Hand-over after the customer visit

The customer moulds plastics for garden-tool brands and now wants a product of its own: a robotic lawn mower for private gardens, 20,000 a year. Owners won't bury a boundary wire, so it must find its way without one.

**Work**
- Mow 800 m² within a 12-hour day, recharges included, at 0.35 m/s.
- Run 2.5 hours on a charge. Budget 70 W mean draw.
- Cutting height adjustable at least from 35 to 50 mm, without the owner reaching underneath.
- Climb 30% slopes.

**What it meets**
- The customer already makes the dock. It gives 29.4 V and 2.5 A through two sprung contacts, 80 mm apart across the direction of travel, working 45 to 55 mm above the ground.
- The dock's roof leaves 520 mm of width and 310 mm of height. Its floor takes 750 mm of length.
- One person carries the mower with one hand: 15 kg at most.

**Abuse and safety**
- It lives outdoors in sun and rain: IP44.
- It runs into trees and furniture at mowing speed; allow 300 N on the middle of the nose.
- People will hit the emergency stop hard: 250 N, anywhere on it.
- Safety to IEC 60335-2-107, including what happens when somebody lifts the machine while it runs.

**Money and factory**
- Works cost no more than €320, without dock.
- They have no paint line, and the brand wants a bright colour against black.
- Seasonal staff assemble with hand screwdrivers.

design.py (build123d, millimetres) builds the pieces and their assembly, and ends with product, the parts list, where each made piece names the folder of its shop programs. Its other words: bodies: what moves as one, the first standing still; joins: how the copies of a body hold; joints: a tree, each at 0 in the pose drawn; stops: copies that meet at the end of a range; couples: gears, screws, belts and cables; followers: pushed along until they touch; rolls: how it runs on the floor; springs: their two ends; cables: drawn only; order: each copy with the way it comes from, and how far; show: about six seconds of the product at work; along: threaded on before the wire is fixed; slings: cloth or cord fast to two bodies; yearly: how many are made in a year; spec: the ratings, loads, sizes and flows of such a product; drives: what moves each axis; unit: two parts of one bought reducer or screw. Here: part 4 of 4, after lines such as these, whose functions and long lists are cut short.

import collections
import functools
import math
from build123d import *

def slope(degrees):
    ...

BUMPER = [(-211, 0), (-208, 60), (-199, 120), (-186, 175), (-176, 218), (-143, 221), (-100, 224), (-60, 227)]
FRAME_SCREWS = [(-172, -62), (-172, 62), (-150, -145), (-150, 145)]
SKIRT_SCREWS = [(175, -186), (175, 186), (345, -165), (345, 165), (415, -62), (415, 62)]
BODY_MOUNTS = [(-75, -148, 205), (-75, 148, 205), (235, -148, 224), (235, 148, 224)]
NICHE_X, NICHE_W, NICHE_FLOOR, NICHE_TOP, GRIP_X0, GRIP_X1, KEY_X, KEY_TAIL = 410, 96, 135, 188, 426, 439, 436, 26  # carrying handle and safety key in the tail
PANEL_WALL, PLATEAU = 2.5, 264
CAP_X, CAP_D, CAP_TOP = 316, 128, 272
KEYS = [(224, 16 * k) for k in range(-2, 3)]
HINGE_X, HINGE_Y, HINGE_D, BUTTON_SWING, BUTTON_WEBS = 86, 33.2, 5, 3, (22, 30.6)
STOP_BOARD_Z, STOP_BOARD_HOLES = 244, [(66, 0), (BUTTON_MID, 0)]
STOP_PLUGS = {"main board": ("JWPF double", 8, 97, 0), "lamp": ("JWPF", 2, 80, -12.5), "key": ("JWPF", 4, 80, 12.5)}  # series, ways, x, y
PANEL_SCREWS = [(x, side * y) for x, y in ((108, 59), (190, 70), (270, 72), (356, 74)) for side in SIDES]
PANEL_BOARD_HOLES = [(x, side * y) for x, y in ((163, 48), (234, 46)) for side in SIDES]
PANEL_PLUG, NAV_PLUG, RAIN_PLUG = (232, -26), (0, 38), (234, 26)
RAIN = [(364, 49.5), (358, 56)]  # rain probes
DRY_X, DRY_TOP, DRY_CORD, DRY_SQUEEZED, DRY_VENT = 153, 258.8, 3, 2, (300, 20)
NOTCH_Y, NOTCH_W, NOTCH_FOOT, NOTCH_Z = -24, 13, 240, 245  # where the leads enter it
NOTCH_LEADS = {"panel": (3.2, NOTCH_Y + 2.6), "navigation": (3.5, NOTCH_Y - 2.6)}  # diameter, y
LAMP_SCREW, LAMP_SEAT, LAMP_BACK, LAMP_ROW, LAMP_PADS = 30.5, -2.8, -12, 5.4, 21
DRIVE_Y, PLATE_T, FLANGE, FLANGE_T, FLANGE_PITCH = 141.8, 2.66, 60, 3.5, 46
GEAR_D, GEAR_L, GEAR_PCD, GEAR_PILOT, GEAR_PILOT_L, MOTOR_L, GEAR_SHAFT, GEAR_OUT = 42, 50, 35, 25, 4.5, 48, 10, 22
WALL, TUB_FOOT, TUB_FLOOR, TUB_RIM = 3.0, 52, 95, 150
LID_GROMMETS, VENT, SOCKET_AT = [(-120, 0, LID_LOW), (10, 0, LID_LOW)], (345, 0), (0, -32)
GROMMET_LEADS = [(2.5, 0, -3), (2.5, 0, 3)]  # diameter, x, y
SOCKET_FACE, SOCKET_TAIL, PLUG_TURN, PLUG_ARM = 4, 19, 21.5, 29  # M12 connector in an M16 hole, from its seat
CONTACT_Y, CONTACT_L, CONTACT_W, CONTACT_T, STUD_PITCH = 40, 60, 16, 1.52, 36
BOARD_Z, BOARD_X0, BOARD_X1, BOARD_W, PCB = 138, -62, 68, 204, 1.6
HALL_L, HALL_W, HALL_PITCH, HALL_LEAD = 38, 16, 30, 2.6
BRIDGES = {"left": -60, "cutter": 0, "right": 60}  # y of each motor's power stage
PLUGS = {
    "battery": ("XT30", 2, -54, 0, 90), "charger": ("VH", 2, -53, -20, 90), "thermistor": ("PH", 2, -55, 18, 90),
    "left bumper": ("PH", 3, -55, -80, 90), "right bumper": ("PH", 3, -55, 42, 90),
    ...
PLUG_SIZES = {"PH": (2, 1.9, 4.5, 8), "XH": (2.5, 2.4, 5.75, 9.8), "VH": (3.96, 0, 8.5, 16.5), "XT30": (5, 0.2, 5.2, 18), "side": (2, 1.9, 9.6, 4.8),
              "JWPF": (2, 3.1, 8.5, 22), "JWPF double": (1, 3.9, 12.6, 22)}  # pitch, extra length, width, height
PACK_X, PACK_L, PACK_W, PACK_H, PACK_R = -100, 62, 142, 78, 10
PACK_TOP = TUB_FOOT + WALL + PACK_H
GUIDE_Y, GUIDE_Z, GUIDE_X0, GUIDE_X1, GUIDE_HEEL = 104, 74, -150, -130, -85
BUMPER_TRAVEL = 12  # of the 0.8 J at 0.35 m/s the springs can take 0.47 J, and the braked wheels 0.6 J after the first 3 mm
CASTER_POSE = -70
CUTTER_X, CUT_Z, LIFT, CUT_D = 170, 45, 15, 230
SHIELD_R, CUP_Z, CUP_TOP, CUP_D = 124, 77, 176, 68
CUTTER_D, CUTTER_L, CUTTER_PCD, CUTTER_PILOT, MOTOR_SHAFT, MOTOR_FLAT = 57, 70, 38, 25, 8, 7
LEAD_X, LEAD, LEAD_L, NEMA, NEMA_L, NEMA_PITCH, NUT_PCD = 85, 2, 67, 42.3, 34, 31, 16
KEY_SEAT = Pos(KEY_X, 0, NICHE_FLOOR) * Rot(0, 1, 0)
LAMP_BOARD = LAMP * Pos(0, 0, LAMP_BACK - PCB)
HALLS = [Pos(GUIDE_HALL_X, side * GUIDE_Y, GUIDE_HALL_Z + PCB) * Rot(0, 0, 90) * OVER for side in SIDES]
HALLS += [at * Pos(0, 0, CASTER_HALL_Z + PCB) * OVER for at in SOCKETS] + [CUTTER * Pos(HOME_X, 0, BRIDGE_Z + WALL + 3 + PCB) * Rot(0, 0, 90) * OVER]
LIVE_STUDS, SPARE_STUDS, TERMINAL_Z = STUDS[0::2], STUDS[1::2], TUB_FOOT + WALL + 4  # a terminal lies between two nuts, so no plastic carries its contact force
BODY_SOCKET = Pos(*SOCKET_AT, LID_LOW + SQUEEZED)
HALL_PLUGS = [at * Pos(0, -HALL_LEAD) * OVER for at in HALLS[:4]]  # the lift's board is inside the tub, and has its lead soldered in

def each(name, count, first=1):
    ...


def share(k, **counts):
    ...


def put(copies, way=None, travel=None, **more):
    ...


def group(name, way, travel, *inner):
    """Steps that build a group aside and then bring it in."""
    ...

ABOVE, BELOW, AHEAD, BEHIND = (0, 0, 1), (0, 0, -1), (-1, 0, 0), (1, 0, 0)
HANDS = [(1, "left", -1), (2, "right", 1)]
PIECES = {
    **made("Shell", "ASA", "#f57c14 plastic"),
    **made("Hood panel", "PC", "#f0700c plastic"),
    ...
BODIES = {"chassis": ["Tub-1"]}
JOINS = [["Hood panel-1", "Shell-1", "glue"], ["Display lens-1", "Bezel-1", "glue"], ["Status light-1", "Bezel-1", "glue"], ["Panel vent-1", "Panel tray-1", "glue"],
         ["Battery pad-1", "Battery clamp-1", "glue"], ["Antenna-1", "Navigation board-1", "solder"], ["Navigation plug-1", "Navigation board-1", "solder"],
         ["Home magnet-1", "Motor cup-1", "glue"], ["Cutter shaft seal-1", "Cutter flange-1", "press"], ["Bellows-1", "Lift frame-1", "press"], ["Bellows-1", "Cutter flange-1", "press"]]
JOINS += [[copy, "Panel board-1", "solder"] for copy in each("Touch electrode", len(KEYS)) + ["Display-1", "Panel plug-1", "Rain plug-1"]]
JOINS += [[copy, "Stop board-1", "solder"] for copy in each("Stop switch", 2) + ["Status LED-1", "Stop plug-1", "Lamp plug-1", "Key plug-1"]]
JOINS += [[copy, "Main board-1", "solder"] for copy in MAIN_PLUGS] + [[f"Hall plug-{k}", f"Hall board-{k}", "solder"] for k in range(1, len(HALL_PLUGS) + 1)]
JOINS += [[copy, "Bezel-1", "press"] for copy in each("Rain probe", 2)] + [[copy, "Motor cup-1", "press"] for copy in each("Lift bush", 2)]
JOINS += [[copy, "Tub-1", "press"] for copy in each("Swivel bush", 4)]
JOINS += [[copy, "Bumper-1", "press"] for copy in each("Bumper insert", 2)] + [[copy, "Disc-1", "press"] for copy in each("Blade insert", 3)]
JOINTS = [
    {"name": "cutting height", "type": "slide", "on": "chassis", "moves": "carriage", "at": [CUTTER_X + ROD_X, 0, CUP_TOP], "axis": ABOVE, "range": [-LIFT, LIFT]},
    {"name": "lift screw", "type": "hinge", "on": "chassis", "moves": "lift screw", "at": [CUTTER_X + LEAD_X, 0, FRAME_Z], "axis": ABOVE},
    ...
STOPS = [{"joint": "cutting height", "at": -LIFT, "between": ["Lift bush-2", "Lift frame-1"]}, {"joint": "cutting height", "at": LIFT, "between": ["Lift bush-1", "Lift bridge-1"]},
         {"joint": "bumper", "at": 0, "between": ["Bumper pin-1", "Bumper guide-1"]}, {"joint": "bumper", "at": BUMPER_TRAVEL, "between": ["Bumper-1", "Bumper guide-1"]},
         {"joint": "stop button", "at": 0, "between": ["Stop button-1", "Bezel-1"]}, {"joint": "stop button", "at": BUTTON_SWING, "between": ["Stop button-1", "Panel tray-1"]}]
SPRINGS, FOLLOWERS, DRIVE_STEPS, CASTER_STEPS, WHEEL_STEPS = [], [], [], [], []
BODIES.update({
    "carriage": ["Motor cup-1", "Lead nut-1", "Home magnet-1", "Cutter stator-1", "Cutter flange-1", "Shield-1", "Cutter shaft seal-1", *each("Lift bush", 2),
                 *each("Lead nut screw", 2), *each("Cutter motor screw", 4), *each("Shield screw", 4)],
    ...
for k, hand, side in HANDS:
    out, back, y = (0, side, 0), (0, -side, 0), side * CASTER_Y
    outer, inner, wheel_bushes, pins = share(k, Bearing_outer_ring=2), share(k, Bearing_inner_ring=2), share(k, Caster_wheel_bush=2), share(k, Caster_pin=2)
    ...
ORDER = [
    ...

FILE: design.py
    *group("body", ABOVE, 190,
           put("Shell-1"), put("Hood panel-1", ABOVE, 10),
           *group("bezel", ABOVE, 20,
                  put("Bezel-1"), put(["Display lens-1", "Status light-1", "Cap O-ring-1"], ABOVE, 15), put([*each("Rain probe", 2), "Panel seal-1"], BELOW, 15),
                  put("Cap-1", ABOVE, 10), put(each("Cap screw", 3), BELOW, 25), put("Stop button-1", BELOW, 25)),
           # the tray is wired on the bench; the rain probes' lead is plugged in while it hangs 60 mm under the shell
           *group("tray", BELOW, 140,
                  put("Panel tray-1"), put(["Tray grommet-1", "Panel vent-1"], ABOVE, 25),
                  *group("stop board", ABOVE, 40,
                         put("Stop board-1"), put(["Stop plug-1", "Lamp plug-1", "Key plug-1"], BELOW, 10), put("Status LED-1", ABOVE, 10),
                         *[put(share(k, Stop_switch=1, Stop_switch_plunger=1), ABOVE, 15) for k in (1, 2)]),
                  put(each("Stop board screw", len(STOP_BOARD_HOLES)), ABOVE, 30),
                  *group("panel board", ABOVE, 15,
                         put("Panel board-1"), put("Panel plug-1", BELOW, 10), put(["Display-1", "Rain plug-1", *each("Touch electrode", len(KEYS))], ABOVE, 10)),
                  put(each("Panel board screw", len(PANEL_BOARD_HOLES)), ABOVE, 25),
                  *group("navigation", ABOVE, 15, put("Navigation board-1"), put("Navigation plug-1", BELOW, 10), put("Antenna-1", ABOVE, 5)),
                  put(each("Navigation board screw", 3), ABOVE, 25), put(each("Button spring", 2), ABOVE, 20)),
           put(each("Panel screw", len(PANEL_SCREWS)), BELOW, 130),
           *group("skirt", BELOW, 90,
                  put("Skirt-1"), put(["Key switch-1", "Safety key-1"], path=[[(KEY_TAIL + 0.6) * slope(1), 0, KEY_TAIL + 0.6], [50, 0, 0]]), put("Key switch nut-1", (-slope(1), 0, -1), 100)),
           put(each("Skirt screw", len(SKIRT_SCREWS)), BELOW, 180),
           *group("front frame", BELOW, 205,
                  put("Front frame-1"), put("Lamp lens-1", AHEAD, 20), put("Reflector-1", BEHIND, 12), put("Lamp board-1", BEHIND, 10), put(each("Lamp screw", 2), BEHIND, 20)),
           put(each("Front frame screw", len(FRAME_SCREWS)) + each("Arch screw", 2), BELOW, 180)),
    put(each("Body screw", len(BODY_MOUNTS)), BELOW, 190),
    *WHEEL_STEPS,
    put("Disc hub-1", BELOW, 25),
    *group("disc", BELOW, 25, put("Disc-1"), put(each("Blade insert", 3), BELOW, 10), put(each("Blade", 3), BELOW, 5), put(each("Blade screw", 3), BELOW, 12)),
    put("Disc washer-1", BELOW, 10), put("Disc screw-1", BELOW, 20)]


def route(d, *corners, body="chassis"):
    """Points along a lead that runs straight from corner to corner, and bends round each at 3.5 diameters."""
    spots = [Vector(*corner) for corner in corners]
    ways = [(b - a).normalized() for a, b in zip(spots, spots[1:])]
    points = [(spots[0], ways[0])]
    for spot, a, b in zip(spots[1:], ways, ways[1:]):
        run = 3.5 * d * slope(a.get_angle(b) / 2)
        points += [(spot - a * run, a), (spot + b * run, b)]
    return [[body, [round(v, 2) for v in spot], [round(v, 3) for v in way]] for spot, way in points + [(spots[-1], ways[-1])]]


def lead(d, colour, *corners):
    return {"d": d, "finish": f"{colour} rubber", "through": route(d, *corners)}


def down_to(name, z, across_by=0):
    """The last two corners of a lead: over one of the main board's plugs at z, and into it."""
    kind, _, x, y, _ = PLUGS[name]
    return (x, y + across_by, z), (x, y + across_by, BOARD_Z + PCB + PLUG_SIZES[kind][3])


def hall_exit(k):
    """Where a lead leaves a Hall board's plug."""
    return tuple((HALL_PLUGS[k] * Pos(0, 0, PLUG_SIZES["JWPF"][3])).position)


def up_to(name, z):
    """The last two corners of a lead: under one of the stop board's plugs at z, and into it."""
    kind, _, x, y = STOP_PLUGS[name]
    return (x, y, z), (x, y, STOP_BOARD_Z - PLUG_SIZES[kind][3])


def cutter_lead(d, y, bow, name, z):
    """From the top of the motor over the cup's rim, then in a sideways bow, which takes up the lift's travel, to the main board."""
    x, rim = CUTTER_X - 10, CUP_TOP + 7
    on_cup = route(d, (x, y, CUP_Z + WALL + CUTTER_L), (x, y, rim), (x - 28, y, rim), body="carriage")
    free = [["chassis", [x - 62, bow, z + 6], AHEAD]]
    return {"d": d, "finish": "black rubber", "through": on_cup + free + route(d, (PLUGS[name][2] + 4 * d, PLUGS[name][3], z), *down_to(name, z))}


def body_lead(d, lane, y_end, *corners):
    """From the body plug in a loop over the lid, beside its two neighbours, to the window of the panel tray."""
    (x, y), z, off = SOCKET_AT, BODY_SOCKET.position.Z + PLUG_TURN, 4.2 * lane
    return lead(d, "grey", (x - PLUG_ARM, y - off, z), (-82 - off, y - off, z), (-82 - off, 42 + off, 207), (22 + off / 2, 42 + off, 204), (50 + off / 2, y_end, 204), *corners)


def dry_lead(name, lane, *corners):
    """On through the window and the grommet into the dry room."""
    d, y = NOTCH_LEADS[name]
    return body_lead(d, lane, y, (96, y, 204), (96, y, NOTCH_Z), (DRY_X + 12, y, NOTCH_Z), *corners)


def socket_lead(d, dx, dy, z, slack, name):
    """From the body socket to a plug on the main board."""
    x, y = SOCKET_AT[0] + dx, SOCKET_AT[1] + dy
    return lead(d, "white", (x, y, BODY_SOCKET.position.Z - SOCKET_TAIL), (x, y, z), *[(*spot, z) for spot in slack], *down_to(name, z))


PACK_OUT, MOTOR_END = PACK_X + PACK_L / 2 - 4.5, DRIVE_Y - GEAR_L - MOTOR_L
FRONT_PORT, MIDDLE_PORT = ([(gx + x, gy + y) for _, x, y in GROMMET_LEADS] for gx, gy, _ in LID_GROMMETS)
KEY_EXIT = (KEY_SEAT * Pos(0, 0, -KEY_TAIL)).position
# Rails, all from the 7S3P pack (25.2 V, 9.0 Ah), which has its own protection board, and a 15 A fuse on the main board:
#   motors  25.2 V, 11 A rated and 19 A for a second, through the 16 A relay whose coil circuit the stop button opens.
#           100 ohm charge the rail's 990 uF before the relay closes; the controller measures the rail, and won't start if it stays up with the relay open.
#           A latch keeps the relay off after a stop, until the mower is started again from the keys.
#   12 V    0.5 A, from a step-down converter behind the safety key and its 1 A fuse: gate drivers, relay coil, lamp, status light, buzzer
#   5 V     0.5 A, from a second converter: navigation board, the motors' Hall sensors
#   3.3 V   0.2 A, from a regulator on 5 V: controller, current amplifiers, panel board, Hall boards
#   dock    29.4 V, 2.5 A, from the two contacts through a 5 A fuse, a switch, a diode and a shunt; the controller reads the pack's thermistor,
#           charges from 5 to 45 deg C only, and stops under 0.2 A. The dock also feeds the key, so a flat pack wakes.
# Each wheel motor (2.5 A, 4.5 peak) and the cutter (5 A, 10 peak) has a bridge of six MOSFETs, a three-core lead and a five-core Hall lead;
# a sixth core carries the cutter's thermistor. The bridge brakes a motor by shorting the windings. The lift motor (1 A) has two H-bridges and a four-core lead.
# The five Hall boards (bumper, casters, lift) reach analogue inputs by three-core leads; their thresholds are taught at the end of the line.
# A lifted tail drops the casters; a lifted nose shows in the inertial sensor's pitch rate and the unloaded wheels' current. Either stops the blades.
# The stop board's eight-core lead carries both stop switches, status light, lamp and safety key; the panel's five-core lead display, keys and rain probes;
# the navigation board's eight-core lead receiver, radio and inertial sensor. They share the 17 pins of the body plug.
# Their loops let the body rise 200 mm to be unplugged; the slack under the lid lets that rise 75 mm.
CABLES = [
    cutter_lead(4.5, -6, -17, "cutter phases", 173), cutter_lead(3, 6, 30, "cutter Hall", 168),
    lead(3, "black", (CUTTER_X + LEAD_X + 13, NEMA / 2, 114), (CUTTER_X + LEAD_X + 13, 80, 114), (268, 80, 168), (205, 112, 168), (0, 112, 168), *down_to("lift motor", 168)),
    lead(2.5, "grey", tuple((HALLS[4] * Pos(0, -HALL_LEAD, -1.25)).position), (198, 0, 215.85), (190, 46, 207), (140, 98, 170), *down_to("lift home", 162)),
    lead(2.5, "black", tuple(KEY_EXIT), (KEY_EXIT.X, 0, 98), (399, 20, 98), (399, 20, 229.5), (143, 20, 229.5), (102, STOP_PLUGS["key"][3], 204), *up_to("key", 204)),
    lead(2.5, "black", tuple((LAMP_BOARD * Pos(LAMP_PADS, 0, -1.25)).position), (-168, -LAMP_PADS, 159), (-151, -LAMP_PADS, 170), (-151, -LAMP_PADS, 199),
         (-100, -60, 208), (30, -60, 212), (58, STOP_PLUGS["lamp"][3], 212), *up_to("lamp", 212)),
    body_lead(4, 1, STOP_PLUGS["main board"][3], *up_to("main board", 204)),
    dry_lead("panel", 0, (200, 6, 243), (254, 6, 246), (254, PANEL_PLUG[1], 247.6), (PANEL_PLUG[0] + 4.8, PANEL_PLUG[1], 247.6)),
    dry_lead("navigation", -1, (190, -54, 243), (CAP_X, -57, 247.6), (CAP_X, -NAV_PLUG[1] - 4.8, 247.6)),
    socket_lead(3, 2, -1, 159, [(38, -33), (38, -74), (8, -74)], "panel"), socket_lead(2.8, -1.5, -1.8, 159, [(-44, -62)], "navigation"),
    socket_lead(1.6, -1, 2.2, 163, [(-48, -36), (-48, -88)], "key"),
    lead(1.6, "white", (PACK_OUT, PLUGS["thermistor"][3], PACK_TOP), (PACK_OUT, PLUGS["thermistor"][3], 158), *down_to("thermistor", 158))]
for k, hand, side in HANDS:
    pole, y, rear, dock = ("black", "red")[k - 1], BRIDGES[hand], PLUGS[f"{hand} Hall"][3], PLUGS["charger"][3] + 2 * side
    bumper, caster, rain = hall_exit(k - 1), hall_exit(k + 1), RAIN_PLUG[1] + side
    CABLES += [
        lead(2.8, pole, (PACK_OUT - 1, side * 2.5, PACK_TOP), (PACK_OUT - 1, side * 2.5, 170), *down_to("battery", 170, side * 2.5)),
        lead(2.2, pole, (-STUD_PITCH / 2 - 18.3, side * CONTACT_Y, TERMINAL_Z + 2.45), (-52, side * CONTACT_Y, TERMINAL_Z + 2.45), (-52, dock, 112), (-65.5, dock, 128),
             (-65.5, dock, 150), (-71, dock, 166), *down_to("charger", 166, 2 * side)),
        lead(4.5, "black", (4, side * MOTOR_END, 112), (4, side * 14, 112), (84, y, 116), (84, y, 173), *down_to(f"{hand} phases", 173)),
        lead(3, "black", (0, side * MOTOR_END, 120), (0, side * 22, 120), (90, rear, 128), (90, rear, 160), *down_to(f"{hand} Hall", 160)),
        lead(2.5, "grey", bumper, (*bumper[:2], 130), (-169, side * 96, 143), (-169, side * 92, 158), (-149.5, side * 86, 167), (-149.5, side * 86, 194), (-120, side * 80, 197),
             (*FRONT_PORT[k - 1], 197), (*FRONT_PORT[k - 1], 168), (-112, side * 76, 168), *down_to(f"{hand} bumper", 168)),
        lead(2.5, "grey", caster, (*caster[:2], 225), (280, side * 134, 218), (262, side * 132, 197), (62, side * 134, 197), (*MIDDLE_PORT[k - 1], 200), (*MIDDLE_PORT[k - 1], 168),
             (-30, side * 12, 168), (-30, side * 70, 168), (30, side * 70, 166), *down_to(f"{hand} caster", 158)),
        lead(1, "white", (*RAIN[k - 1], PLATEAU - PANEL_WALL - 7), (*RAIN[k - 1], 241), (256, 54 + side, 241), (262, rain, 241), (262, rain, 254), (RAIN_PLUG[0] + 4.8, rain, 254))]

product = {
    "name": "Robotic lawn mower",
    "yearly": 20000,
    "pieces": PIECES,
    "bodies": BODIES,
    "joins": JOINS,
    "joints": JOINTS,
    "stops": STOPS,
    "couples": [{"follows": "lift screw", "drive": "cutting height", "ratio": -360 / LEAD, "between": ["Lead screw-1", "Lead nut-1"], "unit": True}],
    "followers": FOLLOWERS,
    "springs": SPRINGS,
    "slings": [["Bellows-1", "chassis", "carriage"]],  # a rubber bellows that folds, and carries no load
    "rolls": {"along": AHEAD, "wheels": [[f"{hand} {wheel}", f"{tyre}-{k}"] for wheel, tyre in (("wheel", "Tyre"), ("caster wheel", "Caster tyre")) for k, hand, _ in HANDS]},
    "drives": [
        *[{"joint": f"{hand} wheel", "by": [f"Gearbox-{k}", f"Gearbox shaft-{k}"], "rated": 4.5, "peak": 8, "speed": 330, "brake": False} for k, hand, _ in HANDS],
        {"joint": "cutting disc", "by": ["Cutter stator-1", "Cutter rotor-1"], "rated": 0.32, "peak": 0.6, "speed": 16800, "brake": False},
        {"joint": "cutting height", "by": ["Lift motor-1", "Lead nut-1"], "rated": 120, "peak": 200, "speed": 4, "brake": False}],
    "cables": CABLES,
    "order": ORDER,
    "show": [
        {"move": {"cutting height": LIFT}, "seconds": 0.7},
        {"move": {"cutting height": -LIFT, "cutting disc": -720}, "seconds": 1.2},
        {"move": {"roll": 70, "left caster.turn": CASTER_POSE, "right caster.turn": CASTER_POSE, "cutting disc": -1080}, "seconds": 0.3, "steady": True},
        {"move": {"roll": 500, "cutting disc": -3600}, "seconds": 1.9, "steady": True},
        {"move": {"bumper": BUMPER_TRAVEL, "cutting disc": -3960}, "seconds": 0.3},
        {"move": {"bumper": 0, "roll": 300, "left caster.turn": CASTER_POSE + 180, "right caster.turn": CASTER_POSE - 180, "cutting disc": -5040, "cutting height": 0}, "seconds": 1.2},
        {"move": {"stop button": BUTTON_SWING}, "seconds": 0.4}],
    "spec": {"grams": 13000, "size": [678, 463, 273], "volts": 25.2, "watts": 70, "ip": 44, "run_hours": 2.5,
             "loads": [{"on": "Bumper-1", "newtons": 300, "way": BEHIND, "at": [BUMPER[0][0] + 1, 0, GUIDE_Z]},  # a knock at the mowing speed of 0.35 m/s
                       {"joint": "stop button", "newtons": 250}, {"joint": "left wheel", "newton_metres": 8},
                       {"on": "Skirt-1", "newtons": 130, "way": ABOVE, "at": [(GRIP_X0 + GRIP_X1) / 2, 0, NICHE_TOP]}]},
}
